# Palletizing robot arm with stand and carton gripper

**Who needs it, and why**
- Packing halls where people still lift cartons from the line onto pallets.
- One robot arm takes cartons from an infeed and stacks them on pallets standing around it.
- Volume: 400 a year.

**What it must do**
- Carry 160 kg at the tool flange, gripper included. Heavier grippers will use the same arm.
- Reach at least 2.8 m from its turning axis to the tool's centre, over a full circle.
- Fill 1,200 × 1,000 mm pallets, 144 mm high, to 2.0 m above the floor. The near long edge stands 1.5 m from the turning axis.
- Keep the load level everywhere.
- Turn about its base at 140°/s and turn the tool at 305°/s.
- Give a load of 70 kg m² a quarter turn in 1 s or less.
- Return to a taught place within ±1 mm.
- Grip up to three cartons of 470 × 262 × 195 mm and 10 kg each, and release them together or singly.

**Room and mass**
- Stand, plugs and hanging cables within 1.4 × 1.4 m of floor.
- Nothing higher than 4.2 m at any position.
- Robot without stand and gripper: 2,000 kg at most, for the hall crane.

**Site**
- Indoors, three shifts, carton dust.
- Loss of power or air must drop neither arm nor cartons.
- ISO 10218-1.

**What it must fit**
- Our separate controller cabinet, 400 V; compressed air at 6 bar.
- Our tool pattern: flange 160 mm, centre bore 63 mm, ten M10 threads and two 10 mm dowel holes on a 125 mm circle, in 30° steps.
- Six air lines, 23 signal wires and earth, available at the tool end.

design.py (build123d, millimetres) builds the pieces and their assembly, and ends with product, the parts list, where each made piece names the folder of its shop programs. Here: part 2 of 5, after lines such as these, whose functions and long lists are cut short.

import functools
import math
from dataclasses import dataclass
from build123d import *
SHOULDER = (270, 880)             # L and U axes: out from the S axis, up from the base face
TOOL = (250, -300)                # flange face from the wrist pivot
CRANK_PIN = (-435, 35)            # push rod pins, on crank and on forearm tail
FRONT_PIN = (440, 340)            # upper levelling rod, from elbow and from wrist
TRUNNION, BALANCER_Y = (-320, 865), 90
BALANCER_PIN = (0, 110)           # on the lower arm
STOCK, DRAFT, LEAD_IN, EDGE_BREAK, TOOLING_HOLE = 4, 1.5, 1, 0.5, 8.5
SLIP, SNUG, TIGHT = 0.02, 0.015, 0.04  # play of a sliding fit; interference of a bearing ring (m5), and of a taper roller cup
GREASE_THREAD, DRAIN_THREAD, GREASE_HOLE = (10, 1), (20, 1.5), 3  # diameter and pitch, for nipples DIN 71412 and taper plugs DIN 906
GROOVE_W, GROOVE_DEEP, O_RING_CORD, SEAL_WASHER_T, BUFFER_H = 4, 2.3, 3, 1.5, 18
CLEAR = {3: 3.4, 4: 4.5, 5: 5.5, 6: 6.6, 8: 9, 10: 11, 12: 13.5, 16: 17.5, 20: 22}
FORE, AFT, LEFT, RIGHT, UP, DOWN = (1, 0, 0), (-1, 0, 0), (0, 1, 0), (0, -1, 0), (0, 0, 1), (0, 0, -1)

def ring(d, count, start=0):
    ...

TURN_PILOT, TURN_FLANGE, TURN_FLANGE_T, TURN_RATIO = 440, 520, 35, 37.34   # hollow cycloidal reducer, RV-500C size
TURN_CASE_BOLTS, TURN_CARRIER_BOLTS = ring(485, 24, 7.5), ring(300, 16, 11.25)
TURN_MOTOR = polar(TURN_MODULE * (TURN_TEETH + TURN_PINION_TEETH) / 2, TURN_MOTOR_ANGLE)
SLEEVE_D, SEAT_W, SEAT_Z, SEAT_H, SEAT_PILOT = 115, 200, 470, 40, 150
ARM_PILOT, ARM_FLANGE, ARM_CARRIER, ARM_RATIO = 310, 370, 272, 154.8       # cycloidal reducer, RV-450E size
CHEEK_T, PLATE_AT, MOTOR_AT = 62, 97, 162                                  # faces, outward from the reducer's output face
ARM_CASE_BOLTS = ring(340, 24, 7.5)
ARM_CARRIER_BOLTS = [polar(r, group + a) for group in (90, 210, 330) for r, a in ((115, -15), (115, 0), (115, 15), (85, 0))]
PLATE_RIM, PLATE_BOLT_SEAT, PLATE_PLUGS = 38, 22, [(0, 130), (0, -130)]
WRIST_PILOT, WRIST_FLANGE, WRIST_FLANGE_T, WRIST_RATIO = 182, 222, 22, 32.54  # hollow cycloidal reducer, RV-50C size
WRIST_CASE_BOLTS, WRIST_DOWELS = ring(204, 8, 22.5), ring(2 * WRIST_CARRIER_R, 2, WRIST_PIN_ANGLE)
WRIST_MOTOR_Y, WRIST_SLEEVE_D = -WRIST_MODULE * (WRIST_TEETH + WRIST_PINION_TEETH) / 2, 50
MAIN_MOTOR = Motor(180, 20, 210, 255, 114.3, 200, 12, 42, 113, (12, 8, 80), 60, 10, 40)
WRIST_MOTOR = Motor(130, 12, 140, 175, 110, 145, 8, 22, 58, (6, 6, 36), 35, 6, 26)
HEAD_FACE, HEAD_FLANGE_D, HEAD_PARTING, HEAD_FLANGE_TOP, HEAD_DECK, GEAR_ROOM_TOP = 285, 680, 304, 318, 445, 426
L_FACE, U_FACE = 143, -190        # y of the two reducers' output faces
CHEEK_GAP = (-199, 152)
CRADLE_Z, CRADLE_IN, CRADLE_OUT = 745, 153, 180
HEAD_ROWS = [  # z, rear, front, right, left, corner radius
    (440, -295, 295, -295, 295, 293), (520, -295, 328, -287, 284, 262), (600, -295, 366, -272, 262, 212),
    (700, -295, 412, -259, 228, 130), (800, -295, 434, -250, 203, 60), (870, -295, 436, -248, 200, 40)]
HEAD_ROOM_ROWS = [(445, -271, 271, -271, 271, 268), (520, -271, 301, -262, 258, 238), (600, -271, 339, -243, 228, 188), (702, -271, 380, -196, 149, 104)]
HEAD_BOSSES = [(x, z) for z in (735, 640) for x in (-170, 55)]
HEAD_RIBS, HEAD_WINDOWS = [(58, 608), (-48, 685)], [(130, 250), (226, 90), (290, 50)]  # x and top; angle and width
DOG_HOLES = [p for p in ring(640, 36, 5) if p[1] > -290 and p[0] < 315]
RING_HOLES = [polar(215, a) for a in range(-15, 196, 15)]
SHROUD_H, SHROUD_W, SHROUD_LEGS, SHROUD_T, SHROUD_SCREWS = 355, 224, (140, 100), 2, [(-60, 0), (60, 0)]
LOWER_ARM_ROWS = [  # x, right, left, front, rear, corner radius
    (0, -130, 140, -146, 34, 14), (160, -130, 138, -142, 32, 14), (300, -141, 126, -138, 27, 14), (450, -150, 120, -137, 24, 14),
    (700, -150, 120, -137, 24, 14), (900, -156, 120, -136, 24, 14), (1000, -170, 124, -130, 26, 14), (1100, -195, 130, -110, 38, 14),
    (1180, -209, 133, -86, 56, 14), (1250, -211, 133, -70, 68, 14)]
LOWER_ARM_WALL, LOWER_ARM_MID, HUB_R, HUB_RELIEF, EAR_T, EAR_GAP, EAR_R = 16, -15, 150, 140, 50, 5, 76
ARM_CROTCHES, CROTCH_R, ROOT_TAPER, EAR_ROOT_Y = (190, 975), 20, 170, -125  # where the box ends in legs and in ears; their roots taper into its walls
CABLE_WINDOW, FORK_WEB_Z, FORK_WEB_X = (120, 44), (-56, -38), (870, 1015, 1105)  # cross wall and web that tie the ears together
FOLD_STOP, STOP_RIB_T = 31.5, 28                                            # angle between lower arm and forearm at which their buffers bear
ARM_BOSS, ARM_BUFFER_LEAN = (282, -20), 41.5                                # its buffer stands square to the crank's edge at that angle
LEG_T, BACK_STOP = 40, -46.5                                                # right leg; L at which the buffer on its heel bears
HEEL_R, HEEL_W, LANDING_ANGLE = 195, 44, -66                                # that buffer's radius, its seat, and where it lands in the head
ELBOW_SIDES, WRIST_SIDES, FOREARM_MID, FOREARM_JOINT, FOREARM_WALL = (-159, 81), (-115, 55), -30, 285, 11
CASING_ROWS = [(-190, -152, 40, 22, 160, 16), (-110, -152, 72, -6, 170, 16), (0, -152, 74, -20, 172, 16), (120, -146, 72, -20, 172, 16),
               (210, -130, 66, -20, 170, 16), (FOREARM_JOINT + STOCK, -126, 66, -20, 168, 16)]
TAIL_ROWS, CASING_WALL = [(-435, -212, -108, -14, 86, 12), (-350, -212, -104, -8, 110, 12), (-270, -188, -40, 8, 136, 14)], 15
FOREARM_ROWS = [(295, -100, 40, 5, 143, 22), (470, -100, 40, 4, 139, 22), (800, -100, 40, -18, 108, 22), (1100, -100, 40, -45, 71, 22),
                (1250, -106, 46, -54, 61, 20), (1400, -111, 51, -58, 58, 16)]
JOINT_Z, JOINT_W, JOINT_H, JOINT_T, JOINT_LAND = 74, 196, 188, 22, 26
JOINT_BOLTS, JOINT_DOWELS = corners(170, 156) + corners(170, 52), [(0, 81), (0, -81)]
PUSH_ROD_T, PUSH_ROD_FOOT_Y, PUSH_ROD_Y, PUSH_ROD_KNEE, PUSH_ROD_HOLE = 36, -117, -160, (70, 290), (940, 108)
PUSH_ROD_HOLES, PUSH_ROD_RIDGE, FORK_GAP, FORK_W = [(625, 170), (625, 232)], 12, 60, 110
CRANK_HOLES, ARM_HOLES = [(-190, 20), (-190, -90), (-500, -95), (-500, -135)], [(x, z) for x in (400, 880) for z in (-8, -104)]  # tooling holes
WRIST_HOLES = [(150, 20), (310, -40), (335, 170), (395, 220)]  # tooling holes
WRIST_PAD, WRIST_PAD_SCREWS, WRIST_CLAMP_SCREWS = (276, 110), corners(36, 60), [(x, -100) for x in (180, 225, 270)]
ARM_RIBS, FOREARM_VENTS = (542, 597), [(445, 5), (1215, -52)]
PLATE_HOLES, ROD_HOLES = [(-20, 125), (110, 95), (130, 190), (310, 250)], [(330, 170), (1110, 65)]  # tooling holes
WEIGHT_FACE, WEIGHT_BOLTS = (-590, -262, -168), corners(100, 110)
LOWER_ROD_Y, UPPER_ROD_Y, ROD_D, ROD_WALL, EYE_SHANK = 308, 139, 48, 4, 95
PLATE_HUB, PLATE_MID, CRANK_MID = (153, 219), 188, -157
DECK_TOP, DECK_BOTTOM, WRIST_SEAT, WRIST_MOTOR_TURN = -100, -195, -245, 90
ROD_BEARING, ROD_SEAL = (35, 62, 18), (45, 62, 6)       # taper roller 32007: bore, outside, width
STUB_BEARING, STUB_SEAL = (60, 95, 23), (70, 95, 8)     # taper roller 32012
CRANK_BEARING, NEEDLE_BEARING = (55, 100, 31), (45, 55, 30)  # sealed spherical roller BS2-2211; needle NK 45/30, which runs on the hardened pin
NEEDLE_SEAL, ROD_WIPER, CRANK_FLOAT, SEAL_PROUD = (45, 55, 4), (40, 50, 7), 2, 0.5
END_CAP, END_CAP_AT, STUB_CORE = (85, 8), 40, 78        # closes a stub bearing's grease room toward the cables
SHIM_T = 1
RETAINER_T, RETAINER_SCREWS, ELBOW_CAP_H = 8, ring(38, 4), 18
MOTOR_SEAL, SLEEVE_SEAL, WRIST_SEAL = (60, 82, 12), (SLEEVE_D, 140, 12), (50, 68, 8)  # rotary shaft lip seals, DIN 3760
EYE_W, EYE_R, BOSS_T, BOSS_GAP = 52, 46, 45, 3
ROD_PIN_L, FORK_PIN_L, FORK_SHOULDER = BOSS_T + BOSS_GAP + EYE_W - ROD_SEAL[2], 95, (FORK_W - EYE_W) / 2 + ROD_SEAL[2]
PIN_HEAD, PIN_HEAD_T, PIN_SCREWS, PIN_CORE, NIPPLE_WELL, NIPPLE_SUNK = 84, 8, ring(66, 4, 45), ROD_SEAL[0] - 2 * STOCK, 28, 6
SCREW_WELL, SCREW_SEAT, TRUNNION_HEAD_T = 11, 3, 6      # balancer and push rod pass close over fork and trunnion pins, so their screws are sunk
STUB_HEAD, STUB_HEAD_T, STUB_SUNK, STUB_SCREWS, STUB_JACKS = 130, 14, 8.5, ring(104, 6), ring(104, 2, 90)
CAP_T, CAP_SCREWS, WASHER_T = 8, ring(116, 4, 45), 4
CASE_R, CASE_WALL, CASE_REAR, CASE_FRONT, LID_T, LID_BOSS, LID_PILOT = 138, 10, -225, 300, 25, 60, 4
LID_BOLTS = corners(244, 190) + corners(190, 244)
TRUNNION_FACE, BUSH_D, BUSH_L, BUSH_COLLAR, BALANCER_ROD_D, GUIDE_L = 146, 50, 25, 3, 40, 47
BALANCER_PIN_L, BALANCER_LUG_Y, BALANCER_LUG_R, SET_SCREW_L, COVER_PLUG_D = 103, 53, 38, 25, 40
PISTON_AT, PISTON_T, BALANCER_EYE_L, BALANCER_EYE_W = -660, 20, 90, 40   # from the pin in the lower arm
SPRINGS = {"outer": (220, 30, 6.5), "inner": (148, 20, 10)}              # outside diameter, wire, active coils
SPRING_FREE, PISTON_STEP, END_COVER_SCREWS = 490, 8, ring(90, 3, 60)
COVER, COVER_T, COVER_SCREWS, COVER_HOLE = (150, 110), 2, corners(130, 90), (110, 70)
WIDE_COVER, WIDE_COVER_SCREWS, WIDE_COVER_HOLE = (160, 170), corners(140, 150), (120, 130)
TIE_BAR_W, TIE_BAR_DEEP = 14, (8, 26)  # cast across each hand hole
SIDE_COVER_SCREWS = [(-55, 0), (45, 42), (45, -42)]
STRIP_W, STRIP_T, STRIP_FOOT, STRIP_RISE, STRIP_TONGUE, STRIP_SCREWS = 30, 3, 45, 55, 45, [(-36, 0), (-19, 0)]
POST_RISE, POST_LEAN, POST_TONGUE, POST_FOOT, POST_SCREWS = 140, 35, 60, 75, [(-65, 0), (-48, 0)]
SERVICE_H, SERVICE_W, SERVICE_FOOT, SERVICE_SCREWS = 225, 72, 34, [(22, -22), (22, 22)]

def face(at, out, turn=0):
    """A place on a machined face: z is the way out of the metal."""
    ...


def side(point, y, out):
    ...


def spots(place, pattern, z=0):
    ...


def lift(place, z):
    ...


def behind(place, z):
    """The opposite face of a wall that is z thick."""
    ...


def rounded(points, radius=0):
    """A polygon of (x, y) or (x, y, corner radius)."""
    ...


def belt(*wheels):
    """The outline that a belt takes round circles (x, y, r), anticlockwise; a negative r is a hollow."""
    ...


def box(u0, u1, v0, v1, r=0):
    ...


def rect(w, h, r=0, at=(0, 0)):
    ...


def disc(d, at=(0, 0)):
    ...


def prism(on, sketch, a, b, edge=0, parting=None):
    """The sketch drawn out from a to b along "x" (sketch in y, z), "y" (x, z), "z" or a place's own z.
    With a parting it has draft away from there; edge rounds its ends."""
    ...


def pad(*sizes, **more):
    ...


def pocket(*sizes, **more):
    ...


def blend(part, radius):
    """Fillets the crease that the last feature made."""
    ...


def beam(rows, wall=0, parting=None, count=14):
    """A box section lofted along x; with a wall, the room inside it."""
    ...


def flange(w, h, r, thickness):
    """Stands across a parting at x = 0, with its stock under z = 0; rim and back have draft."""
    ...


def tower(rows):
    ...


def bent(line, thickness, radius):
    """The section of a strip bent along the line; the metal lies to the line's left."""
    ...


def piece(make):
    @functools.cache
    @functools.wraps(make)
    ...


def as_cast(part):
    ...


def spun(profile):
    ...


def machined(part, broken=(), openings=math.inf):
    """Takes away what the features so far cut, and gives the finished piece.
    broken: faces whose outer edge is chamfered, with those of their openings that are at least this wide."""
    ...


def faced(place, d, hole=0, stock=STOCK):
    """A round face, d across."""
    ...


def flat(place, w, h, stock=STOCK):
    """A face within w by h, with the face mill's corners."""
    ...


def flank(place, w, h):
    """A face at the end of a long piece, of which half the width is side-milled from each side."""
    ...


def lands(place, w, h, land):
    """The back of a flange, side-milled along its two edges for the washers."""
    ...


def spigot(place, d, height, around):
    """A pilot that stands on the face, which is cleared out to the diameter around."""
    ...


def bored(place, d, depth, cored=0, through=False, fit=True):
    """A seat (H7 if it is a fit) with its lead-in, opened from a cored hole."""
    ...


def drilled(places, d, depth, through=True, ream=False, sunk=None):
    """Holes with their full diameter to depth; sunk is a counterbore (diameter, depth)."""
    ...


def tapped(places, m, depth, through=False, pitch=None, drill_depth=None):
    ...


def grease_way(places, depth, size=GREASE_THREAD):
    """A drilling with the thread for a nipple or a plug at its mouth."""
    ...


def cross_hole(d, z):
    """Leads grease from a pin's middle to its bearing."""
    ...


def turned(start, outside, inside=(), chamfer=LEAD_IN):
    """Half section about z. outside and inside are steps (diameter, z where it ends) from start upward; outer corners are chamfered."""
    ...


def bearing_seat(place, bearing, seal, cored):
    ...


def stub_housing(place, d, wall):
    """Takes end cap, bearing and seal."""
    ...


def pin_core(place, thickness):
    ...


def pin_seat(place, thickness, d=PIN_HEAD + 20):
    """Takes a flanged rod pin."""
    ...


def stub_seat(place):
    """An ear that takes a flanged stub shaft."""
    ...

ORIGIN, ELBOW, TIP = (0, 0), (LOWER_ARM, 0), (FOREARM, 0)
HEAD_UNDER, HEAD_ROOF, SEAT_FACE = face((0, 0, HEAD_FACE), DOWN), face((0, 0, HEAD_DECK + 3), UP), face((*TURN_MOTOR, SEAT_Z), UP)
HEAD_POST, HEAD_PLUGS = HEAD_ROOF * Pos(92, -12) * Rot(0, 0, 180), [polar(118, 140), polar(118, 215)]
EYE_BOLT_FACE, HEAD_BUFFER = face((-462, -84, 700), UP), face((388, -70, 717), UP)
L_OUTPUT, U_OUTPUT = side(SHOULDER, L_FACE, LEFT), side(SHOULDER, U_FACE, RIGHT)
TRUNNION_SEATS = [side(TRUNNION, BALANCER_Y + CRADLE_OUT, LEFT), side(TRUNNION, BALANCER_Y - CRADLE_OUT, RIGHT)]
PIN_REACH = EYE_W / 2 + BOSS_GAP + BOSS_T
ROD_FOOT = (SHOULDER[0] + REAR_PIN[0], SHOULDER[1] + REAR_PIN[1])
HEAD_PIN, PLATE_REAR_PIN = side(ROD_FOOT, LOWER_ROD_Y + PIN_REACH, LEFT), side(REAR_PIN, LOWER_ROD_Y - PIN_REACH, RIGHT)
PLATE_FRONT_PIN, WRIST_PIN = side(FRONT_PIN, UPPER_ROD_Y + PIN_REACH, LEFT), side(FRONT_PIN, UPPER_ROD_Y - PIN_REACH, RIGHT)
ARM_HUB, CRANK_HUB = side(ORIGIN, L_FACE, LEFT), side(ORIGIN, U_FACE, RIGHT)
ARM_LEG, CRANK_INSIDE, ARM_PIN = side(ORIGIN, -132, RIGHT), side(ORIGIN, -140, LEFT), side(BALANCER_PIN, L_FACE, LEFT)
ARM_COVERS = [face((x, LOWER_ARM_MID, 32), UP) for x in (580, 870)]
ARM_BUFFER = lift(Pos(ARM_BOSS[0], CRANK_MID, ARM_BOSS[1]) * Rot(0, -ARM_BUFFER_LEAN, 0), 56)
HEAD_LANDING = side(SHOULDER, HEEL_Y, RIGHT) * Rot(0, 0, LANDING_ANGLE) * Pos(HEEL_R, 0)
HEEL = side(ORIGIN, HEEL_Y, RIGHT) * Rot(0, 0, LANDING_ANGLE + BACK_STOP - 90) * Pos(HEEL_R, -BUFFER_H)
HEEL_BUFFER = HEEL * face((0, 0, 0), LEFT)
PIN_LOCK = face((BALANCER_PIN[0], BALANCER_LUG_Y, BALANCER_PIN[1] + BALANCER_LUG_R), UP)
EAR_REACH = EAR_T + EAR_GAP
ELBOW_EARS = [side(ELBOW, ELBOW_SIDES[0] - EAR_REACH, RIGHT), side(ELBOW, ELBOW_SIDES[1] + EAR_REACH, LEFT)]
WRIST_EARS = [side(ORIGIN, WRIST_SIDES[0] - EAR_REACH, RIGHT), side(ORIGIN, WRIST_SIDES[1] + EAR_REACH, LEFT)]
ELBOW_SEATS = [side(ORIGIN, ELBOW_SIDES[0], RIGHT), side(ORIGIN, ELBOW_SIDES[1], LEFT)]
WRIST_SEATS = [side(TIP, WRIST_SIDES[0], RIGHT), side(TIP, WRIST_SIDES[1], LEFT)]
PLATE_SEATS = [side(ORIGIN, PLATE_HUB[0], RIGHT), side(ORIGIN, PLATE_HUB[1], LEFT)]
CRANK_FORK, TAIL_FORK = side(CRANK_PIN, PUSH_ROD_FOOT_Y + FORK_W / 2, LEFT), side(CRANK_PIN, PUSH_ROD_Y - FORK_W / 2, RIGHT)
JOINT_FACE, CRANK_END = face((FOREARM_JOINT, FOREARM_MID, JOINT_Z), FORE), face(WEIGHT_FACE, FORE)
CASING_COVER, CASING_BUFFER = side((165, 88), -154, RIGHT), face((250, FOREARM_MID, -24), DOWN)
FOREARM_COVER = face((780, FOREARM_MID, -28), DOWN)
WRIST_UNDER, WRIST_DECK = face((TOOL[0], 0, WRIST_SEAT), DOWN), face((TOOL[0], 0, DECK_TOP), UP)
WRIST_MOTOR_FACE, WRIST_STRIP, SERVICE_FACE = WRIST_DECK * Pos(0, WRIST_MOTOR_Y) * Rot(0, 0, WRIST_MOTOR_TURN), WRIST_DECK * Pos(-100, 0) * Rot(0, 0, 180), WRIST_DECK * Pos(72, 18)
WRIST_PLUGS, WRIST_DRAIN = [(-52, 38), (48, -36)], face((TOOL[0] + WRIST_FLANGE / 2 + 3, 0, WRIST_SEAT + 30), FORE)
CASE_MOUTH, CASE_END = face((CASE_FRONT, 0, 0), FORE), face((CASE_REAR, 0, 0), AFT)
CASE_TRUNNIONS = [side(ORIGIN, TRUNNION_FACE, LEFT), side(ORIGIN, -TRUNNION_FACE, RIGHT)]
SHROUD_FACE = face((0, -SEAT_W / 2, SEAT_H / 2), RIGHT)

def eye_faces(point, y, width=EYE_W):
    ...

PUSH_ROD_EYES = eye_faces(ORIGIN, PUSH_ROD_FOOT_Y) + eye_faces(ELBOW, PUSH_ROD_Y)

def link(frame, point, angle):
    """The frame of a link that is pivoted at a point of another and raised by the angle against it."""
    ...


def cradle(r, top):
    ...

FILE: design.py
@piece
def make_head():
    left, right = L_FACE + CHEEK_T, U_FACE - CHEEK_T
    wall_right, wall_left = BALANCER_Y - CRADLE_OUT, BALANCER_Y + CRADLE_OUT
    bracket_y, gear_room, pinion_room = HEAD_PIN.position.Y, TURN_PILOT / 2 - STOCK, SEAT_PILOT / 2 - 3
    window = [(108, 668, 22), (108, 505, 24), (165, 520, 24), (262, 668, 22)]
    with BuildPart() as p:
        # Bowl, open to the right rear and between the cheeks
        add(tower(HEAD_ROWS))
        add(tower(HEAD_ROOM_ROWS), mode=Mode.SUBTRACT)
        pocket("z", box(-400, 72, -400, wall_right + 2, 12), HEAD_DECK, 1000)
        # Cradle of the balancer
        pad("x", cradle(CRADLE_OUT, 872), -405, 80, 6)
        pocket("x", cradle(CRADLE_IN, 1000), -450, 54, 14)
        pocket("y", box(-250, 66, 480, 1000, 30), -150, 140)
        pocket("x", box(*CHEEK_GAP, 700, 1200, 20), 0, 600)
        pocket("x", box(CHEEK_GAP[0] + 40, 140, 480, 720), 0, 120)
        pad("y", rounded([(-494, 700), (-494, 650), (-296, 432), (-196, 432), (-236, 700)], 12), wall_right - 16, wall_right + 24, 6)
        pocket("y", rounded([(-448, 676), (-292, 490), (-250, 490), (-272, 676)], 14), wall_right - 40, wall_right + 4, 5)
        for seat in TRUNNION_SEATS:
            add(seat * spun([(0, -28), (65, -28), (67, -26), (67, 2), (65, STOCK), (0, STOCK)]))
        # Cheeks
        pocket("y", disc(ARM_FLANGE + 12, SHOULDER), left + STOCK - 1, 400)
        pad("y", disc(ARM_FLANGE + 6, SHOULDER), CHEEK_GAP[1], left + STOCK)
        pad("y", disc(ARM_FLANGE + 12, SHOULDER), right, CHEEK_GAP[0])
        pad("y", disc(470, SHOULDER), right - STOCK, right + 22)
        pad("y", rounded([(222, 1090), (318, 1090), (305, 1168), (235, 1168)], 12), right + 1, right + 21, 3)
        pad("y", rounded([(78, 690, 12), (78, 470, 40), (182, 492, 40), (312, 690, 14)]), -292, -246, 7)
        pocket("y", disc(ARM_PILOT - 2 * STOCK, SHOULDER), -300, 300)
        pocket("y", rounded(window), -330, -170)
        pocket("y", rounded(window), 142, 330)
        for a, b in ((138, 180), (-218, -186)):
            pocket("y", box(236, 322, 640, 694, 10), a, b, 8)
        pad(HEAD_BUFFER, disc(48), -52, 0, 3)
        pad(HEAD_LANDING, rounded([(-HEEL_W / 2, 0), (HEEL_W, 0), (28, 48), (4, 48)], 4), -HEEL_W / 2, HEEL_W / 2, 3)  # meets the lower arm's heel
        # Bracket of the lower levelling rod
        add(prism("y", belt((-112, 770, 18), (46, 770, 18), (*ROD_FOOT, 56)), 230, bracket_y + STOCK, 4)
            & prism("x", rounded([(250, 750), (bracket_y + 10, 872, 20), (bracket_y + 10, 1100), (bracket_y - BOSS_T, 1100),
                                  (bracket_y - BOSS_T, 950, 30), (250, 868)]), -200, 150))
        pocket("y", rounded([(-84, 868), (16, 868), (4, 950), (-74, 950)], 14), bracket_y - 34, bracket_y + 30, 8)
        pad("y", rounded([(-250, 862), (-250, 840), (-110, 785), (-100, 862)], 8), 255, wall_left + 22, 6)
        pocket("x", rounded([(225, 798), (272, 798), (328, 848), (324, 912), (268, 854), (225, 854)], 8), -84, 16, 6)
        for at in HEAD_BOSSES:
            pad("y", disc(46, at), wall_left - 26 if at[1] > 700 else 208, wall_left + 10 + STOCK, 3)
        # Drum and flange
        rim = HEAD_FLANGE_D / 2
        add(spun([(0, HEAD_FACE + 5), (rim - 3.3, HEAD_FACE + 5), (rim - 0.3, HEAD_FACE + 8), (rim, HEAD_PARTING), (rim - 0.4, HEAD_FLANGE_TOP, 5), (0, HEAD_FLANGE_TOP)]))
        add(spun([(0, HEAD_FACE - STOCK), (257.5, HEAD_FACE - STOCK), (258.5, 300), (310, 300), (310, HEAD_FLANGE_TOP - 1), (297.5, HEAD_FLANGE_TOP - 1, 10),
                  (297.5, HEAD_DECK - 4, 2), (290, HEAD_DECK - 1), (0, HEAD_DECK - 1)]))
        pad("z", rounded([(280, -60), (335, -24, 30), (378, -24, 6), (398, -8, 6), (398, 8, 6), (378, 24, 6), (335, 24, 30), (280, 60)]), 306, 338, 4)
        for x, top in HEAD_RIBS:
            pad("x", rounded([(280, 310), (310, 310), (306, 470, 200), (254, top), (242, top), (242, 595), (268, 520), (280, 445)], 5), x - 8, x + 8, 4)
        pad(HEAD_ROOF, disc(350), -10, 0)
        add(spun([(240, 336), (248, 328), (266, 328), (274, 336), (274, 412), (266, 420), (248, 420), (240, 412)]), mode=Mode.SUBTRACT)
        for angle, width in HEAD_WINDOWS:
            pocket(Rot(0, 0, angle) * face((250, 0, 374), FORE), rect(width, 86, 12), -25 * (width > 200), 80)
        add(spun([(200, 320), (241, 320), (241, 430), (200, 430)]))
        pad("z", disc(SEAT_PILOT + 34, TURN_MOTOR), 338, 430, 12)
        pad("z", rect(SEAT_W - 4, SEAT_W - 4, 20, TURN_MOTOR), 416, SEAT_Z - 2, 3)
        pad(SEAT_FACE, box(-94, 78, -94, 94, 16), -5, STOCK)
        add(spun([(0, 250), (gear_room, 250), (gear_room, GEAR_ROOM_TOP - 3), (gear_room - 3, GEAR_ROOM_TOP), (0, GEAR_ROOM_TOP)]), mode=Mode.SUBTRACT)
        add(Pos(*TURN_MOTOR) * spun([(0, 358), (pinion_room - 4, 358), (pinion_room, 362), (pinion_room, 500), (0, 500)]), mode=Mode.SUBTRACT)
        pocket("z", disc(SLEEVE_D + 8), 400, 470)
        for seat in (*TRUNNION_SEATS, HEAD_PIN):
            pin_core(seat, BOSS_T)
        as_cast(p)
        faced(HEAD_UNDER, TURN_FLANGE - 2, TURN_PILOT - 12)
        bored(HEAD_UNDER, TURN_PILOT, 22, TURN_PILOT - 2 * STOCK)
        tapped(spots(HEAD_UNDER, TURN_CASE_BOLTS), 12, 24)
        drilled(spots(face((0, 0, HEAD_FLANGE_TOP), UP), DOG_HOLES), 8.5, 28)
        bored(HEAD_ROOF, SLEEVE_SEAL[1], SLEEVE_SEAL[2], SLEEVE_D + 8)
        tapped(spots(HEAD_POST, POST_SCREWS), 6, 12)
        grease_way(spots(HEAD_ROOF, HEAD_PLUGS), 23)
        flat(SEAT_FACE * Pos(-10, 0), SEAT_W - 20, SEAT_W + 4)
        bored(SEAT_FACE, SEAT_PILOT, 10, SEAT_PILOT - 6, fit=False)
        tapped(spots(SEAT_FACE, ring(MAIN_MOTOR.circle, 4, 45)), 12, 24)
        for output, d in ((L_OUTPUT, ARM_FLANGE + 10), (U_OUTPUT, ARM_FLANGE + 8)):
            cheek = lift(output, CHEEK_T)
            faced(cheek, d, ARM_PILOT - 12, STOCK if output is L_OUTPUT else 7.5)
            bored(cheek, ARM_PILOT, 53, ARM_PILOT - 2 * STOCK, through=True)
            tapped(spots(cheek, ARM_CASE_BOLTS), 12, 26)
        drilled(spots(lift(U_OUTPUT, CHEEK_T + STOCK), RING_HOLES + [(0, 265)]), 13, 26)
        for seat in TRUNNION_SEATS:
            pin_seat(seat, CRADLE_OUT - CRADLE_IN + 1)
        pin_seat(HEAD_PIN, BOSS_T)
        for at in HEAD_BOSSES:
            faced(side(at, wall_left + 10, LEFT), 52)
            tapped([side(at, wall_left + 10, LEFT)], 16, 20)
        tapped([EYE_BOLT_FACE], 20, 34)
        tapped([HEAD_BUFFER], 10, 18)
        return machined(p)


@piece
def make_motor_plate():
    """Closes an arm reducer and carries its motor; z = 0 lies on the reducer's flange."""
    height, top = MOTOR_AT - PLATE_AT, face((0, 0, MOTOR_AT - PLATE_AT), UP)
    under, field = face((0, 0, 0), DOWN), face((0, 0, PLATE_RIM - 4), UP)
    with BuildPart() as p:
        add(spun([(0, 22), (146, 22, 4), (151, -STOCK), (186, -STOCK), (184.5, PLATE_RIM, 2), (179.5, PLATE_RIM, 1), (178.5, PLATE_RIM - 4, 1), (0, PLATE_RIM - 4)]))
        pad("z", rect(188, 188, 24), 26, height + STOCK, parting=26)
        blend(p, 5)
        add(spun([(0, 0), (34, 0), (33, 22), (35, 80), (0, 80)]), mode=Mode.SUBTRACT)
        as_cast(p)
        faced(under, ARM_FLANGE + 14, ARM_PILOT - 20)
        bored(under, ARM_PILOT, 16, ARM_PILOT - 18)
        faced(top, 256, 60)
        bored(top, MAIN_MOTOR.pilot, 6, 66)
        bored(lift(top, -6), MOTOR_SEAL[1], MOTOR_SEAL[2] + 6, 66)
        tapped(spots(top, ring(MAIN_MOTOR.circle, 4, 45)), 12, 24)
        drilled(spots(lift(field, 4), ARM_CASE_BOLTS), CLEAR[12], PLATE_RIM, sunk=(20, PLATE_RIM - PLATE_BOLT_SEAT))
        tapped(spots(field, PLATE_PLUGS), GREASE_THREAD[0], 12, through=True, pitch=GREASE_THREAD[1])
        return machined(p, broken=[under, top])


@piece
def make_motor_seat():
    top, under = face((0, 0, SEAT_H), UP), face((0, 0, 0), DOWN)
    with BuildPart() as p:
        pad("z", box(-SEAT_W / 2, SEAT_W / 2, -SEAT_W / 2 - STOCK, SEAT_W / 2 - 10, 20), -8 - STOCK, SEAT_H + STOCK, parting=-8 - STOCK)
        add(spun([(0, -20), (33, -20), (35, 60), (0, 60)]), mode=Mode.SUBTRACT)
        as_cast(p)
        flat(lift(under, 8), SEAT_W + 40, SEAT_W + 40)
        spigot(under, SEAT_PILOT - 0.04, 8, 290)
        flat(top, SEAT_W + 40, SEAT_W + 40)
        flat(SHROUD_FACE, SEAT_W + 60, 90)
        bored(top, MAIN_MOTOR.pilot, 6, 66)
        bored(lift(top, -6), MOTOR_SEAL[1], MOTOR_SEAL[2] + 6, 66)
        drilled(spots(top, ring(MAIN_MOTOR.circle, 4, 45)), CLEAR[12], SEAT_H)
        tapped(spots(SHROUD_FACE, SHROUD_SCREWS), 6, 12)
        return machined(p)


def hub_core(hub):
    pocket(hub, disc(ARM_CARRIER - 2 * STOCK), STOCK, 10, parting=10)
    pocket(hub, disc(HUB_RELIEF + 1), -1, 10, parting=10)


def hub_seat(hub):
    """Centres a link on its reducer's carrier."""
    faced(lift(hub, 4), 2 * HUB_R + 12, ARM_CARRIER - 2 * STOCK)
    bored(lift(hub, 4), ARM_CARRIER, 4, HUB_RELIEF)


def hand_hole(cover, size):
    """The opening under a cover, with the bar that the harness is tied to."""
    pocket(cover, rect(*size, 16), -45, 20)
    pad(cover, rect(size[0] + 16, TIE_BAR_W), -TIE_BAR_DEEP[1], -TIE_BAR_DEEP[0], 3)


def room(rows, wall, x0, x1, count=14):
    return beam(rows, wall, count=count) & prism("x", rect(600, 600), x0, x1)

@piece
def make_lower_arm():
    leg, hub_inside, (foot, top) = ARM_LEG.position.Y, L_FACE - 30, ARM_CROTCHES
    inner = ELBOW_SIDES[0] - EAR_GAP, ELBOW_SIDES[1] + EAR_GAP
    with BuildPart() as p:
        add(beam(LOWER_ARM_ROWS, parting=LOWER_ARM_MID))
        pad(ARM_COVERS[1], rect(COVER[0] + 8, COVER[1] + 8, 14), -18, 0)
        blend(p, 6)
        x, _, z = ARM_COVERS[0].position
        pad("y", rounded([(x - 165, z - 22, 3), (x + 165, z - 22, 3), (x + 165, z - 14, 3), (x + 115, z, 60), (x - 115, z, 60), (x - 165, z - 14, 3)]), -138, 108, 2)
        for x in ARM_RIBS:
            pad("y", rect(24, 90, 8, (x, -52)), 110, 124, 2, parting=LOWER_ARM_MID)
        pad(ARM_BUFFER, box(-23, 23, -23, 32, 5), -26, 0, 3)
        pad("y", belt((*ARM_BOSS, 44), (ARM_BOSS[0], -70, 44)), -224, -128, 8, parting=-128)
        pad("y", disc(2 * HUB_R + 4), hub_inside, L_FACE + 4 + STOCK, 3, parting=LOWER_ARM_MID)
        pad("y", belt((0, 0, 92), (10, -70, 77)), leg - STOCK, leg + LEG_T, 3, parting=LOWER_ARM_MID)
        pad(HEEL, rounded([(-170, -68), (HEEL_W / 2, -42, 16), (HEEL_W / 2, 0, 2), (-40, 0, 50), (-150, 80)]), -LEG_T / 2, LEG_T / 2)  # rear stop
        for ear in ELBOW_EARS:
            pad(ear, disc(2 * EAR_R + 2), -EAR_T, STOCK, 4, parting=-EAR_T)
        roots = rounded([(foot - CROTCH_R, leg + LEG_T), (foot, leg + LEG_T), (foot + ROOT_TAPER, -150), (top - ROOT_TAPER, -140), (top, EAR_ROOT_Y), (top, inner[1]),
                         (top - ROOT_TAPER, 106), (foot + ROOT_TAPER, hub_inside), (foot - CROTCH_R, hub_inside)])
        add(beam(LOWER_ARM_ROWS, LOWER_ARM_WALL) & prism("z", roots, -300, 300) & prism("x", rect(600, 600), 0, top - LOWER_ARM_WALL), mode=Mode.SUBTRACT)
        pocket("y", belt((ARM_BOSS[0], -26, 26), (ARM_BOSS[0], -70, 26)), -206, -100, 8)
        # Open between the legs and between the ears
        for end, floor in ((60, -300), (foot, -118)):
            pocket("z", box(-200, end, leg + LEG_T, hub_inside, CROTCH_R), floor, 200, 6)
        pocket("z", rounded([(top, EAR_ROOT_Y, 40), (1140, inner[0], 200), (1400, inner[0]), (1400, inner[1]), (top, inner[1], 40)]), -300, 300)
        # Window for the harness, web between the ears, and the rib that the forearm's buffer meets
        pocket("x", rect(*CABLE_WINDOW, 16, (FOREARM_MID, FORK_WEB_Z[1] + CABLE_WINDOW[1] / 2)), top - 2 * LOWER_ARM_WALL, top + 10)
        (back, middle, tip), right, left = FORK_WEB_X, EAR_ROOT_Y - 18, inner[1] + 22
        pad("z", rounded([(back, right), (top, right), (tip, inner[0]), (middle, -80, 60), (middle, 10, 60), (tip, inner[1] + 8), (top, left), (back, left),
                          (top - 40, 20, 60), (top - 40, -60, 60)]), *FORK_WEB_Z)
        blend(p, 4)
        landing = link(Pos(), ELBOW, FOLD_STOP - 180) * lift(CASING_BUFFER, BUFFER_H)
        (x0, _, z0), (x1, _, z1) = ((landing * Pos(along, 0)).position for along in (58, -18))
        pad("y", rounded([(x0, z0), (x1, z1, 4), (middle - 6, FORK_WEB_Z[0] + 4), (x0, FORK_WEB_Z[0] + 4)]), FOREARM_MID - STOP_RIB_T / 2, FOREARM_MID + STOP_RIB_T / 2)
        pad("y", belt((*BALANCER_PIN, 38), (70, -122, 10), (205, -122, 10), (205, 12, 10)), 40, BALANCER_Y - BALANCER_EYE_W / 2 - 3, 4)
        hand_hole(ARM_COVERS[0], WIDE_COVER_HOLE)
        hand_hole(ARM_COVERS[1], COVER_HOLE)
        pocket("z", rect(90, 44, 21, (135, LOWER_ARM_MID)), -170, -110)
        for ear in ELBOW_EARS:
            pocket(ear, disc(STUB_SEAL[0] - 2 * STOCK), -EAR_T - 5, 10)
        pocket(ARM_LEG, disc(CRANK_BEARING[1] - 2 * STOCK), -45, 10)
        pocket(ARM_PIN, disc(NEEDLE_BEARING[0] - 2 * STOCK), -105, 10)
        hub_core(ARM_HUB)
        as_cast(p)
        hub_seat(ARM_HUB)
        tapped(spots(ARM_HUB, ARM_CARRIER_BOLTS), 16, 30, through=True)
        bored(ARM_PIN, NEEDLE_BEARING[0], BALANCER_PIN_L, NEEDLE_BEARING[0] - 2 * STOCK, through=True)
        faced(ARM_LEG, 130, 90)
        bored(ARM_LEG, CRANK_BEARING[1], CRANK_BEARING[2] + CRANK_FLOAT, CRANK_BEARING[1] - 2 * STOCK)  # H7: the outer ring floats
        drilled([side(at, y, out) for at in ARM_HOLES for y, out in ((124, LEFT), (-158, RIGHT))], TOOLING_HOLE, 30)
        for ear in ELBOW_EARS:
            stub_seat(ear)
        tapped(spots(ARM_COVERS[0], WIDE_COVER_SCREWS) + spots(ARM_COVERS[1], COVER_SCREWS), 6, 12)
        tapped([PIN_LOCK], 10, BALANCER_LUG_R - NEEDLE_BEARING[0] / 2 + 1, through=True)
        tapped([ARM_BUFFER, HEEL_BUFFER], 10, 18)
        return machined(p)


@piece
def make_crank():
    outer, inner = PUSH_ROD_FOOT_Y - FORK_W / 2, CRANK_INSIDE.position.Y
    with BuildPart() as p:
        pad("y", belt((0, 0, 128), (-290, 190, -110), (*CRANK_PIN, 58), (-540, -38, -45), (-574, -98, 12), (-574, -228, 12), (-300, -420, -300)), outer, inner - 2, 6, parting=CRANK_MID)
        pad("y", disc(2 * HUB_R + 4), U_FACE - 4 - STOCK, inner - 1, 4, parting=CRANK_MID)
        pad("y", belt((*CRANK_PIN, 56), (-440, -70, 26), (-335, -62, 26), (-320, -10, 26)), inner - 12, outer + FORK_W - 1, 8, parting=CRANK_MID)
        pocket("y", rounded([(-700, -48), (-342, -48, 30), (-342, 40, 30), (-200, 160), (-700, 160)]), PUSH_ROD_FOOT_Y - FORK_GAP / 2, PUSH_ROD_FOOT_Y + FORK_GAP / 2)
        pad(CRANK_FORK, disc(90), -10, STOCK, parting=-10)
        pad(CRANK_INSIDE, disc(96), -10, STOCK, parting=-10)
        pad(CRANK_END, box(-76, 116, -82, 82, 16), -STOCK, 30, 4)
        pad("z", rounded([(-570, -160), (-570, -320), (-490, -160)]), -180, -156, 5)
        pocket(CRANK_HUB, disc(62), -60, 20)
        hub_core(CRANK_HUB)
        pin_core(CRANK_FORK, FORK_W)
        as_cast(p)
        hub_seat(CRANK_HUB)
        faced(CRANK_INSIDE, 102, 62)
        bored(lift(CRANK_HUB, -1), 70, 49, 62, through=True)
        tapped(spots(CRANK_HUB, ARM_CARRIER_BOLTS), 16, 32)
        pin_seat(CRANK_FORK, FORK_W)
        flank(behind(CRANK_END, 0) * Pos(20, 0), 192, 164)
        drilled(spots(behind(CRANK_END, 0), WEIGHT_BOLTS), CLEAR[16], 30)
        drilled([side(at, outer, RIGHT) for at in CRANK_HOLES], TOOLING_HOLE, 30)
        return machined(p)


@piece
def make_counterweight():
    x = WEIGHT_FACE[0] + STOCK
    with BuildPart() as p:
        pad("x", box(-513, -181, -257, 31), -860, x, parting=x)
        pocket("y", rounded([(-900, 50), (-848, 50), (-822, -192), (-612, -270), (-900, -270)]), -520, -170)
        pocket("x", rounded([(-392, -300), (-542, -90), (-542, -300)]), -870, -570, parting=-870)
        pocket("z", rounded([(-860, -410), (-860, -520), (-770, -520)]), -300, 100)
        fillet(p.edges(), 16)
        pocket("x", box(-432, -236, -200, -36, 30), -748, -682, 14)  # cored
        pocket(CRANK_END, disc(64, (-8, 8)), -110, 10)
        as_cast(p)
        flat(CRANK_END * Pos(-84, 54), 380, 330)
        tapped(spots(CRANK_END, WEIGHT_BOLTS), 16, 34)
        return machined(p)


@piece
def make_push_rod():
    half, (knee0, knee1) = PUSH_ROD_T / 2, PUSH_ROD_KNEE
    outline = rounded([(-20, 22, 10), (20, -42, 10), (170, 44, 120), (225, 56, 120), (305, 114, 160), (830, 114, 120), (915, 52, 70), (1010, 48, 70), (1075, 8, 150),
                       (1240, -44, 10), (1270, 24, 10), (945, 260, 330), (280, 260, 230)])
    plan = [(-100, PUSH_ROD_FOOT_Y - half), (knee0, PUSH_ROD_FOOT_Y - half), (knee1, PUSH_ROD_Y - half), (1400, PUSH_ROD_Y - half)]
    with BuildPart() as p:
        add(prism("y", outline, -180, -80, parting=-180) & prism("z", bent(plan, PUSH_ROD_T, 80), -200, 400))
        pocket("y", disc(50, PUSH_ROD_HOLE), -250, 0)
        flanks = [f for f in p.faces() if abs(f.normal_at().Y) > 0.5]
        fillet([e for e in p.edges() if sum(e in f.edges() for f in flanks) == 1], half - PUSH_ROD_RIDGE)
        for at in PUSH_ROD_HOLES:
            pad("y", disc(36, at), PUSH_ROD_Y - half - 4, PUSH_ROD_Y + half + 4, 2, parting=PUSH_ROD_Y - PUSH_ROD_RIDGE)
        pad("y", rect(44, 40, 6, (873, 254)), PUSH_ROD_Y - 16, PUSH_ROD_Y + 10, 3, parting=PUSH_ROD_Y - PUSH_ROD_RIDGE)
        for eye in PUSH_ROD_EYES[::2]:
            pad(eye, disc(2 * EYE_R + 8), -EYE_W - STOCK, STOCK, parting=-EYE_W / 2 - PUSH_ROD_RIDGE)
            pocket(eye, disc(54), -70, 10)
        as_cast(p)
        for eye in PUSH_ROD_EYES:
            faced(eye, 2 * EYE_R + 12, 54)
            bearing_seat(eye, ROD_BEARING, ROD_SEAL, 54)
        for holes, boss in ((PUSH_ROD_HOLES, 4), (ROD_HOLES, 0)):
            drilled([side(at, PUSH_ROD_Y + half + boss, LEFT) for at in holes], TOOLING_HOLE, PUSH_ROD_T + 2 * boss)
        return machined(p)


@piece
def make_elbow_casing():
    with BuildPart() as p:
        add(beam(TAIL_ROWS + CASING_ROWS, parting=FOREARM_MID, count=16))
        pad("y", belt((0, 2, 72), (0, 60, 75)), ELBOW_SIDES[0] + 2, ELBOW_SIDES[1] - 2, 2, parting=FOREARM_MID)
        pad("y", disc(134), ELBOW_SIDES[0] - STOCK, ELBOW_SIDES[1] + STOCK, parting=FOREARM_MID)
        pad(TAIL_FORK, disc(114), -FORK_W, STOCK, 4, parting=-FORK_W / 2)
        pad(CASING_COVER, side_cover(19), -32, STOCK, parting=-32)
        pad("y", disc(44, (205, 55)), 55, 78, 4, parting=FOREARM_MID)
        add(room(TAIL_ROWS + CASING_ROWS, CASING_WALL, -330, 250, 16), mode=Mode.SUBTRACT)
        for seat in ELBOW_SEATS:
            pad(seat, disc(132), -42, -10, 4)
        pocket("y", box(-150, 205, -120, 40, 20), ELBOW_SIDES[0] + 42, ELBOW_SIDES[1] - 42)
        pocket(JOINT_FACE, rect(116, 114, 16), -60, 20)
        pocket("y", disc(STUB_CORE), -200, 120)
        pocket(CASING_COVER, disc(64, (12, 0)), -50, 20)
        pocket("y", rounded([(-600, -100), (-240, -100), (-368, 30, 40), (-368, 200), (-600, 200)]), PUSH_ROD_Y - FORK_GAP / 2, PUSH_ROD_Y + FORK_GAP / 2)
        pocket(behind(TAIL_FORK, FORK_W), disc(64), 0, 30)
        pad(CASING_BUFFER, disc(48), -30, 0)
        pin_core(TAIL_FORK, FORK_W)
        as_cast(p)
        for seat in ELBOW_SEATS:
            stub_housing(seat, 134, 42)
        pin_seat(TAIL_FORK, FORK_W, 118)
        flank(JOINT_FACE, JOINT_W, JOINT_H)
        tapped(spots(JOINT_FACE, JOINT_BOLTS), 12, 24)
        drilled(spots(JOINT_FACE, JOINT_DOWELS), 10, 16, through=False, ream=True)
        flat(CASING_COVER * Pos(2, 0), 156, 136)
        tapped(spots(CASING_COVER, SIDE_COVER_SCREWS), 6, 12)
        tapped([CASING_BUFFER], 10, 18)
        tapped([side((205, 55), 78, LEFT)], 12, 14)
        return machined(p)


@piece
def make_forearm():
    with BuildPart() as p:
        add(beam(FOREARM_ROWS, parting=FOREARM_MID))
        add(JOINT_FACE * flange(JOINT_W, JOINT_H, 16, JOINT_T + STOCK + 2))
        blend(p, 3)
        pad(FOREARM_COVER, rect(COVER[0] + 8, COVER[1] + 4, 14), -26, 0)
        pad("y", disc(128, TIP), WRIST_SIDES[0] - STOCK, WRIST_SIDES[1] + STOCK, 3, parting=FOREARM_MID)
        for x, z in FOREARM_VENTS:
            pad("z", rect(114, 80, 39, (x, FOREARM_MID)), z - 7, z + 7, 2)
        add(room(FOREARM_ROWS, FOREARM_WALL, 300, 1330), mode=Mode.SUBTRACT)
        pocket(JOINT_FACE, rect(112, 110, 16), -20, 30)
        pocket("y", rounded([(1310, 40), (1310, -120), (1500, -120), (1500, 120), (1375, 120), (1375, 40, 6)]), WRIST_SIDES[0] + 40, WRIST_SIDES[1] - 40, 5)
        pocket("y", disc(STUB_CORE, TIP), -150, 100)
        hand_hole(FOREARM_COVER, COVER_HOLE)
        for x, z in FOREARM_VENTS:
            pocket("z", rect(90, 56, 27, (x, FOREARM_MID)), z - 30, z + 30)
        as_cast(p)
        flank(behind(JOINT_FACE, 0), JOINT_W, JOINT_H)
        lands(lift(JOINT_FACE, JOINT_T), JOINT_W, JOINT_H, JOINT_LAND)
        drilled(spots(behind(JOINT_FACE, 0), JOINT_BOLTS), CLEAR[12], JOINT_T)
        drilled(spots(behind(JOINT_FACE, 0), JOINT_DOWELS), 10, JOINT_T + STOCK + 2, ream=True)
        for seat in WRIST_SEATS:
            stub_housing(seat, 130, 40)
        tapped(spots(FOREARM_COVER, COVER_SCREWS), 6, 12)
        return machined(p)


@piece
def make_levelling_plate():
    front, rear = PLATE_FRONT_PIN.position.Y, PLATE_REAR_PIN.position.Y
    rear_arm = [(-305, rear + 3, rear + BOSS_T - 3, 96, 184, 10), (-245, rear - 2, rear + BOSS_T - 4, 72, 188, 10), (-150, front - 34, front + 10, 10, 198, 10),
                (-70, front - 41, front - 4, -40, 212, 10)]
    with BuildPart() as p:
        pad("y", belt((0, 0, 60), (*FRONT_PIN, 38), (-80, 188, 22)), front - 38, front - 12, 5, parting=PLATE_MID)
        pad("y", belt((-90, 182, 32), (FRONT_PIN[0] - 10, FRONT_PIN[1] - 12, 22)), front - BOSS_T + 2, front - 2, 8, parting=PLATE_MID)
        add(beam(rear_arm, parting=PLATE_MID, count=8) & prism("y", box(-400, -71, -100, 300), 150, 300, parting=PLATE_MID))
        pad("y", disc(170), PLATE_HUB[0] + 2, PLATE_HUB[1] - 3, 10, parting=PLATE_MID)
        pad("y", rounded([(-35, 45), (-65, -8), (-108, 16), (-80, 72)], 8), front - 30, PLATE_HUB[1] - 1, 3, parting=PLATE_MID)
        pad("y", disc(141), PLATE_HUB[0] - STOCK, PLATE_HUB[1] + STOCK, parting=PLATE_MID)
        pad(PLATE_FRONT_PIN, disc(99), -BOSS_T, STOCK, 3, parting=PLATE_MID - front)
        pad(PLATE_REAR_PIN, disc(99), -BOSS_T, STOCK, 3, parting=-BOSS_T / 2)
        pad(PLATE_REAR_PIN, disc(92), -BOSS_T - STOCK, 0, parting=0)
        pocket("y", disc(86), 100, 260)
        for boss in (PLATE_FRONT_PIN, PLATE_REAR_PIN):
            pin_core(boss, BOSS_T)
        as_cast(p)
        drilled([side(at, front - 12, LEFT) for at in PLATE_HOLES], TOOLING_HOLE, 26)
        for seat in PLATE_SEATS:
            faced(seat, 146, 86)
            bearing_seat(seat, STUB_BEARING, STUB_SEAL, 86)
        tapped(spots(PLATE_SEATS[1], CAP_SCREWS), 6, 14)
        pin_seat(PLATE_FRONT_PIN, BOSS_T)
        pin_seat(PLATE_REAR_PIN, BOSS_T)
        faced(behind(PLATE_REAR_PIN, BOSS_T), 100, PIN_CORE)
        return machined(p, broken=[*PLATE_SEATS, PLATE_FRONT_PIN])


@piece
def make_wrist_housing():
    left, right = WRIST_EARS[1].position.Y, WRIST_EARS[0].position.Y
    axis, motor = (TOOL[0], 0), (TOOL[0], WRIST_MOTOR_Y)
    motor_screws = spots(WRIST_MOTOR_FACE, ring(WRIST_MOTOR.circle, 4, 45))
    wall = [(-66, -28, 20), (100, DECK_BOTTOM, 20), (368, DECK_BOTTOM, 10), (368, 0, 60), (446, 112, 60), (440, 230, 120), (482, 340, 20), (400, 372, 20),
            (325, 250, 150), (95, 72, 160), (-30, 56, 20)]
    with BuildPart() as p:
        pad("y", rounded(wall), left - EAR_T + 8, left - 1, 7, parting=left - 32)
        pocket("y", rounded([(110, -85), (348, -85), (348, 8), (424, 118), (418, 262), (362, 256), (110, 55)], 18), 58, left - 18, 8, parting=0)
        pad("y", rounded([(-62, -24, 20), (100, DECK_BOTTOM + 2, 20), (230, DECK_BOTTOM + 2, 8), (230, DECK_TOP - 6, 8), (112, DECK_TOP - 6, 50), (50, 40, 20)]),
            right + 1, right + EAR_T - 8, 7, parting=right + 32)
        pad("y", rounded([(42, -134), (102, DECK_BOTTOM + 4), (160, DECK_BOTTOM + 4), (160, -168), (110, -168), (58, -118)], 6), right + 34, left - 34)
        pad("z", belt((150, 70, 30), (150, -70, 30), (*motor, 80), (336, -70, 30), (336, 70, 30)), DECK_BOTTOM + 1, DECK_TOP - 3, 10)
        pad("z", rect(136, 136, 14, motor), DECK_TOP - 30, DECK_TOP + STOCK, 3)
        pad("z", box(140, 358, -56, 56, 14), DECK_TOP - 12, DECK_TOP + STOCK)
        pad("z", disc(WRIST_FLANGE + 6, axis), WRIST_SEAT - STOCK, DECK_BOTTOM + 14, 3)
        for ear in WRIST_EARS:
            pad(ear, disc(140), -EAR_T, STOCK, 4, parting=-32)
            pocket(ear, disc(STUB_SEAL[0] - 2 * STOCK), -EAR_T - 5, 10)
        pad(WRIST_PIN, disc(100), -BOSS_T, STOCK, 3, parting=-13)
        pad("y", rect(58, 82, 8, WRIST_PAD), left - 8, left + 2, 1, parting=0)
        pin_core(WRIST_PIN, BOSS_T)
        pocket("z", disc(WRIST_PILOT - 2 * STOCK, axis), -280, DECK_TOP - 20, 6)
        pocket("z", disc(90, motor), -180, 0, 6)
        for at in motor_screws:
            if at.position.Y > WRIST_MOTOR_Y:
                pad(at, disc(22), -35, -10)  # shuts the motor's thread off from the grease
        pocket("z", belt((154, 66, 14), (154, -66, 14), (190, -128, 20), (*motor, 62), (332, -66, 14), (332, 66, 14)), -176, -127, 6)
        pocket("z", disc(WRIST_SLEEVE_D + 6, axis), -150, 0)
        as_cast(p)
        drilled([side(at, left - 1, LEFT) for at in WRIST_HOLES], TOOLING_HOLE, 17)
        faced(WRIST_UNDER, WRIST_FLANGE + 14, WRIST_PILOT - 12)
        bored(WRIST_UNDER, WRIST_PILOT, 22, WRIST_PILOT - 2 * STOCK)
        tapped(spots(WRIST_UNDER, WRIST_CASE_BOLTS), 10, 26)
        flat(WRIST_MOTOR_FACE, 150, 160)
        flat(WRIST_DECK, 270, 118)
        bored(WRIST_MOTOR_FACE, WRIST_MOTOR.pilot, 6, 90)
        tapped(motor_screws, 8, 16)
        bored(WRIST_DECK, WRIST_SEAL[1], WRIST_SEAL[2], WRIST_SLEEVE_D + 6)
        tapped(spots(WRIST_STRIP, STRIP_SCREWS) + spots(SERVICE_FACE, SERVICE_SCREWS), 6, 12)
        grease_way(spots(WRIST_DECK, WRIST_PLUGS), 21)
        grease_way([WRIST_DRAIN], 29)
        tapped(spots(side(WRIST_PAD, left + 2, LEFT), WRIST_PAD_SCREWS) + [side(at, left - 1, LEFT) for at in WRIST_CLAMP_SCREWS], 6, 12)
        for ear in WRIST_EARS:
            stub_seat(ear)
        pin_seat(WRIST_PIN, BOSS_T)
        return machined(p, broken=[WRIST_UNDER, *WRIST_EARS, WRIST_PIN])


@piece
def make_rod_eye():
    with BuildPart() as p:
        pad("y", disc(2 * EYE_R), -EYE_W / 2 - STOCK, EYE_W / 2 + STOCK, parting=0)
        add(face((0, 0, 0), FORE) * spun([(0, 20), (25.5, 20), (25.5, EYE_SHANK - 2), (ROD_D / 2 - 1, EYE_SHANK - 0.1), (ROD_D / 2 - ROD_WALL - 0.3, EYE_SHANK),
                                          (ROD_D / 2 - ROD_WALL - 0.3, EYE_SHANK + 15, 2), (0, EYE_SHANK + 16)]))
        pocket("y", disc(54), -50, 50)
        as_cast(p)
        for eye in eye_faces(ORIGIN, 0):
            faced(eye, 2 * EYE_R + 8)
            bearing_seat(eye, ROD_BEARING, ROD_SEAL, 54)
        return machined(p)


@piece
def make_balancer_case():
    """With the lower arm upright, long screws in the cover's three threads hold the piston while the eye is pinned or freed."""
    along, inside = face((0, 0, 0), FORE), CASE_R - CASE_WALL
    with BuildPart() as p:
        add(along * spun([(0, CASE_REAR), (61, CASE_REAR), (64, CASE_REAR + 3), (CASE_R, CASE_REAR + 7, 26), (CASE_R, CASE_FRONT), (0, CASE_FRONT)]))
        add(along * spun([(0, -24), (CASE_R + 5, -17, 3), (CASE_R + 5, 17, 3), (0, 24)]))
        add(behind(CASE_MOUTH, 0) * flange(2 * CASE_R + 2, 2 * CASE_R + 5, 45, 36))
        add(along * spun([(0, CASE_REAR - 20), (28, CASE_REAR - 20), (28, CASE_REAR + 18), (inside - 3, CASE_REAR + 18, 16), (inside - 3, CASE_FRONT + 20), (0, CASE_FRONT + 20)]),
            mode=Mode.SUBTRACT)
        for seat in CASE_TRUNNIONS:
            pad(seat, disc(90), -32, STOCK, 3, parting=-22)
        as_cast(p)
        faced(CASE_MOUTH, 370, 240)
        bored(CASE_MOUTH, 2 * inside, LID_PILOT + 2, 2 * inside - 6)
        tapped(spots(CASE_MOUTH, LID_BOLTS), 12, 23)
        tapped(spots(CASE_END, END_COVER_SCREWS), 6, 18, through=True)
        for seat in CASE_TRUNNIONS:
            faced(seat, 96)
            bored(seat, BUSH_D, BUSH_L + 1)
        return machined(p, broken=[CASE_MOUTH, *CASE_TRUNNIONS])


@piece
def make_balancer_lid():
    """A collar between the two springs centres both."""
    under, (outer, wire, _) = face((0, 0, 0), DOWN), SPRINGS["outer"]
    seat, collar = lift(under, LID_PILOT), outer - 2 * wire - 1
    with BuildPart() as p:
        pad("z", rect(2 * CASE_R + 2, 2 * CASE_R + 2, 45), -LID_PILOT - STOCK, LID_T, 3, parting=-LID_PILOT - STOCK)
        pad("z", disc(90), 10, LID_BOSS + STOCK, parting=10)
        blend(p, 14)
        pad(seat, disc(collar + 2 * STOCK), 0, PISTON_STEP + STOCK, parting=0)
        blend(p, 3)
        add(spun([(0, -20), (19.4, -20), (19, -LID_PILOT - STOCK), (21.5, 70), (0, 70)]), mode=Mode.SUBTRACT)
        as_cast(p)
        faced(lift(seat, PISTON_STEP), collar + 20, 40)
        spigot(seat, collar, PISTON_STEP, 372)
        spigot(under, 2 * (CASE_R - CASE_WALL) - 0.2, LID_PILOT, 372)
        bored(lift(seat, PISTON_STEP), SPRINGS["inner"][0] + 1, PISTON_STEP, 38, fit=False)
        faced(face((0, 0, LID_BOSS), UP), 100, 40)
        bored(seat, BUSH_D, LID_BOSS + LID_PILOT, 38, through=True)
        drilled(spots(face((0, 0, LID_T), UP), LID_BOLTS), CLEAR[12], LID_T, sunk=(20, 5))
        return machined(p)


@piece
def make_balancer_eye():
    end = face((-BALANCER_EYE_L, 0, 0), AFT)
    faces = eye_faces(ORIGIN, 0, BALANCER_EYE_W)
    with BuildPart() as p:
        pad("y", disc(84), -BALANCER_EYE_W / 2 - STOCK, BALANCER_EYE_W / 2 + STOCK, parting=0)
        pad("y", rounded([(-BALANCER_EYE_L - STOCK, -23), (-10, -30), (-10, 30), (-BALANCER_EYE_L - STOCK, 23)], 6), -19, 19, 4, parting=0)
        as_cast(p)
        for eye in faces:
            faced(eye, 90)
        bored(faces[0], NEEDLE_BEARING[1] - SNUG, BALANCER_EYE_W, through=True)
        faced(end, 70)
        tapped([end], 20, 38)
        return machined(p)


def side_cover(r):
    return belt((*SIDE_COVER_SCREWS[0], r), (0, -22, r + 16), (*SIDE_COVER_SCREWS[2], r), (*SIDE_COVER_SCREWS[1], r), (0, 22, r + 16))


# ================================================================ turned pieces (z = 0 lies on the face that carries them)
@piece
def make_rod_pin():
    """Slides through its two cones (g6), which the end washer clamps against its shoulder."""
    shoulder = BOSS_T + BOSS_GAP + ROD_SEAL[2]
    with BuildPart() as p:
        revolve(turned(SHIM_T - ROD_PIN_L, [(ROD_BEARING[0] - SLIP, -shoulder), (ROD_SEAL[0] - SLIP, 0), (PIN_HEAD, PIN_HEAD_T)]), Axis.Z)
        tapped([face((0, 0, SHIM_T - ROD_PIN_L), DOWN)], 10, 17.3, drill_depth=50)
        grease_way([Pos(0, 0, PIN_HEAD_T)], 54)
        cross_hole(ROD_BEARING[0], -PIN_REACH)
        drilled(spots(Pos(), PIN_SCREWS, PIN_HEAD_T), CLEAR[6], PIN_HEAD_T)
        return machined(p)

@piece
def make_fork_pin():
    """Slides through its two cones (g6), which the collar clamps against its shoulder."""
    with BuildPart() as p:
        revolve(turned(SHIM_T - FORK_PIN_L, [(ROD_BEARING[0] - SLIP, -FORK_SHOULDER), (ROD_SEAL[0] - SLIP, 0), (PIN_HEAD, PIN_HEAD_T)]), Axis.Z)
        tapped([face((0, 0, SHIM_T - FORK_PIN_L), DOWN)], 12, 23)
        bored(Pos(0, 0, PIN_HEAD_T), NIPPLE_WELL, NIPPLE_SUNK, fit=False)
        grease_way([Pos(0, 0, PIN_HEAD_T - NIPPLE_SUNK)], FORK_W / 2 + 4)
        cross_hole(ROD_BEARING[0], -FORK_W / 2)
        drilled(spots(Pos(), PIN_SCREWS, PIN_HEAD_T), CLEAR[6], PIN_HEAD_T, sunk=(SCREW_WELL, PIN_HEAD_T - SCREW_SEAT))
        return machined(p)


@piece
def make_fork_collar():
    """Sets the bearings' preload when its floor meets the shim on the pin's end."""
    with BuildPart() as p:
        revolve(turned(-FORK_W, [(ROD_SEAL[0] - SLIP, FORK_SHOULDER - FORK_W)], [(CLEAR[12], -FORK_PIN_L), (ROD_BEARING[0] + 0.1, FORK_SHOULDER - FORK_W)], 0.5), Axis.Z)
    return p.part


@piece
def make_trunnion_pin():
    shoulder, floor = CRADLE_OUT - TRUNNION_FACE - BUSH_COLLAR - 0.2, PIN_HEAD_T - NIPPLE_SUNK
    with BuildPart() as p:
        revolve(turned(-shoulder - 26, [(BALANCER_ROD_D, -shoulder), (ROD_SEAL[0] - SLIP, 0), (PIN_HEAD + 14, TRUNNION_HEAD_T)]), Axis.Z)
        bored(Pos(0, 0, TRUNNION_HEAD_T), NIPPLE_WELL, TRUNNION_HEAD_T - floor, fit=False)
        grease_way([Pos(0, 0, floor)], 49)
        cross_hole(BALANCER_ROD_D, -shoulder - 13)
        drilled(spots(Pos(), PIN_SCREWS, TRUNNION_HEAD_T), CLEAR[6], TRUNNION_HEAD_T, sunk=(SCREW_WELL, TRUNNION_HEAD_T - SCREW_SEAT))
        return machined(p)


def stub_profile(shim=0):
    """A stub slides into its cone (g6): the load does not go round it, and the preload clamps the cone against the shoulder."""
    shoulder = shim + EAR_REACH + STUB_SEAL[2]
    return -shoulder - STUB_BEARING[2], [(STUB_BEARING[0] - SLIP, -shoulder), (STUB_SEAL[0] - SLIP, 0), (STUB_HEAD, STUB_HEAD_T)]


@piece
def make_stub_shaft():
    """Grease goes down its middle to the end cap, and back through the rollers."""
    start, steps = stub_profile(SHIM_T)
    with BuildPart() as p:
        revolve(turned(start, steps), Axis.Z)
        grease_way([Pos(0, 0, STUB_HEAD_T)], 54)
        drilled([face((0, 0, start), DOWN)], 8.5, 50)
        tapped(spots(Pos(), STUB_JACKS, STUB_HEAD_T), 8, STUB_HEAD_T, through=True)
        drilled(spots(Pos(), STUB_SCREWS, STUB_HEAD_T), CLEAR[8], STUB_HEAD_T, sunk=(15, STUB_SUNK))
        return machined(p)


@piece
def make_elbow_shaft():
    """The left stub shaft of the elbow, which also carries the levelling plate."""
    start, steps = stub_profile()
    inner, outer = (y - ELBOW_EARS[1].position.Y for y in PLATE_HUB)
    top = outer - STUB_SEAL[2] - SHIM_T
    with BuildPart() as p:
        revolve(turned(start, steps + [(STUB_SEAL[0] - SLIP, inner + STUB_SEAL[2]), (STUB_BEARING[0] - SLIP, top)]), Axis.Z)
        tapped(spots(Pos(), RETAINER_SCREWS, top), 8, 19)
        drilled([Pos(0, 0, top), face((0, 0, start), DOWN)], 12, (top - start) / 2)
        tapped(spots(Pos(), STUB_JACKS, STUB_HEAD_T), 8, STUB_HEAD_T, through=True)
        drilled(spots(Pos(), STUB_SCREWS, STUB_HEAD_T), CLEAR[8], STUB_HEAD_T, sunk=(15, STUB_SUNK))
        return machined(p)


@piece
def make_end_washer():
    with BuildPart() as p:
        revolve(turned(0, [(48, WASHER_T)], [(CLEAR[10], WASHER_T)], 0.5), Axis.Z)
    return p.part


@piece
def make_elbow_washer():
    with BuildPart() as p:
        revolve(turned(0, [(72, RETAINER_T)], [(12, RETAINER_T)], 0.5), Axis.Z)
        drilled(spots(Pos(), RETAINER_SCREWS, RETAINER_T), CLEAR[8], RETAINER_T)
        return machined(p)


@piece
def make_pinion_washer():
    with BuildPart() as p:
        revolve(turned(0, [(32, WASHER_T)], [(CLEAR[6], WASHER_T)], 0.5), Axis.Z)
    return p.part


@piece
def make_eye_cap():
    """Pressed into the open side of a rod eye."""
    with BuildPart() as p:
        revolve(turned(-5.5, [(ROD_BEARING[1] + TIGHT, 0), (80, 4), (58, CAP_T)], [(52, 4.5), (0, CAP_T)], 0.8), Axis.Z)
    return p.part


@piece
def make_elbow_cap():
    with BuildPart() as p:
        revolve(turned(-6, [(STUB_BEARING[1] - 0.1, 0), (134, CAP_T), (96, ELBOW_CAP_H)], [(80, 10), (0, ELBOW_CAP_H)]), Axis.Z)
        tapped([Pos(0, 0, ELBOW_CAP_H)], GREASE_THREAD[0], ELBOW_CAP_H - 10, through=True, pitch=GREASE_THREAD[1])
        drilled(spots(Pos(), CAP_SCREWS, CAP_T), CLEAR[6], CAP_T)
        return machined(p)


@piece
def make_crank_journal():
    hub = CRANK_INSIDE.position.Y - U_FACE
    shoulder = ARM_LEG.position.Y - U_FACE
    with BuildPart() as p:
        revolve(turned(-shoulder - CRANK_BEARING[2], [(CRANK_BEARING[0] + SNUG, -shoulder), (66, -hub - 4), (80, -hub), (70.06, -1)]), Axis.Z)
    return p.part
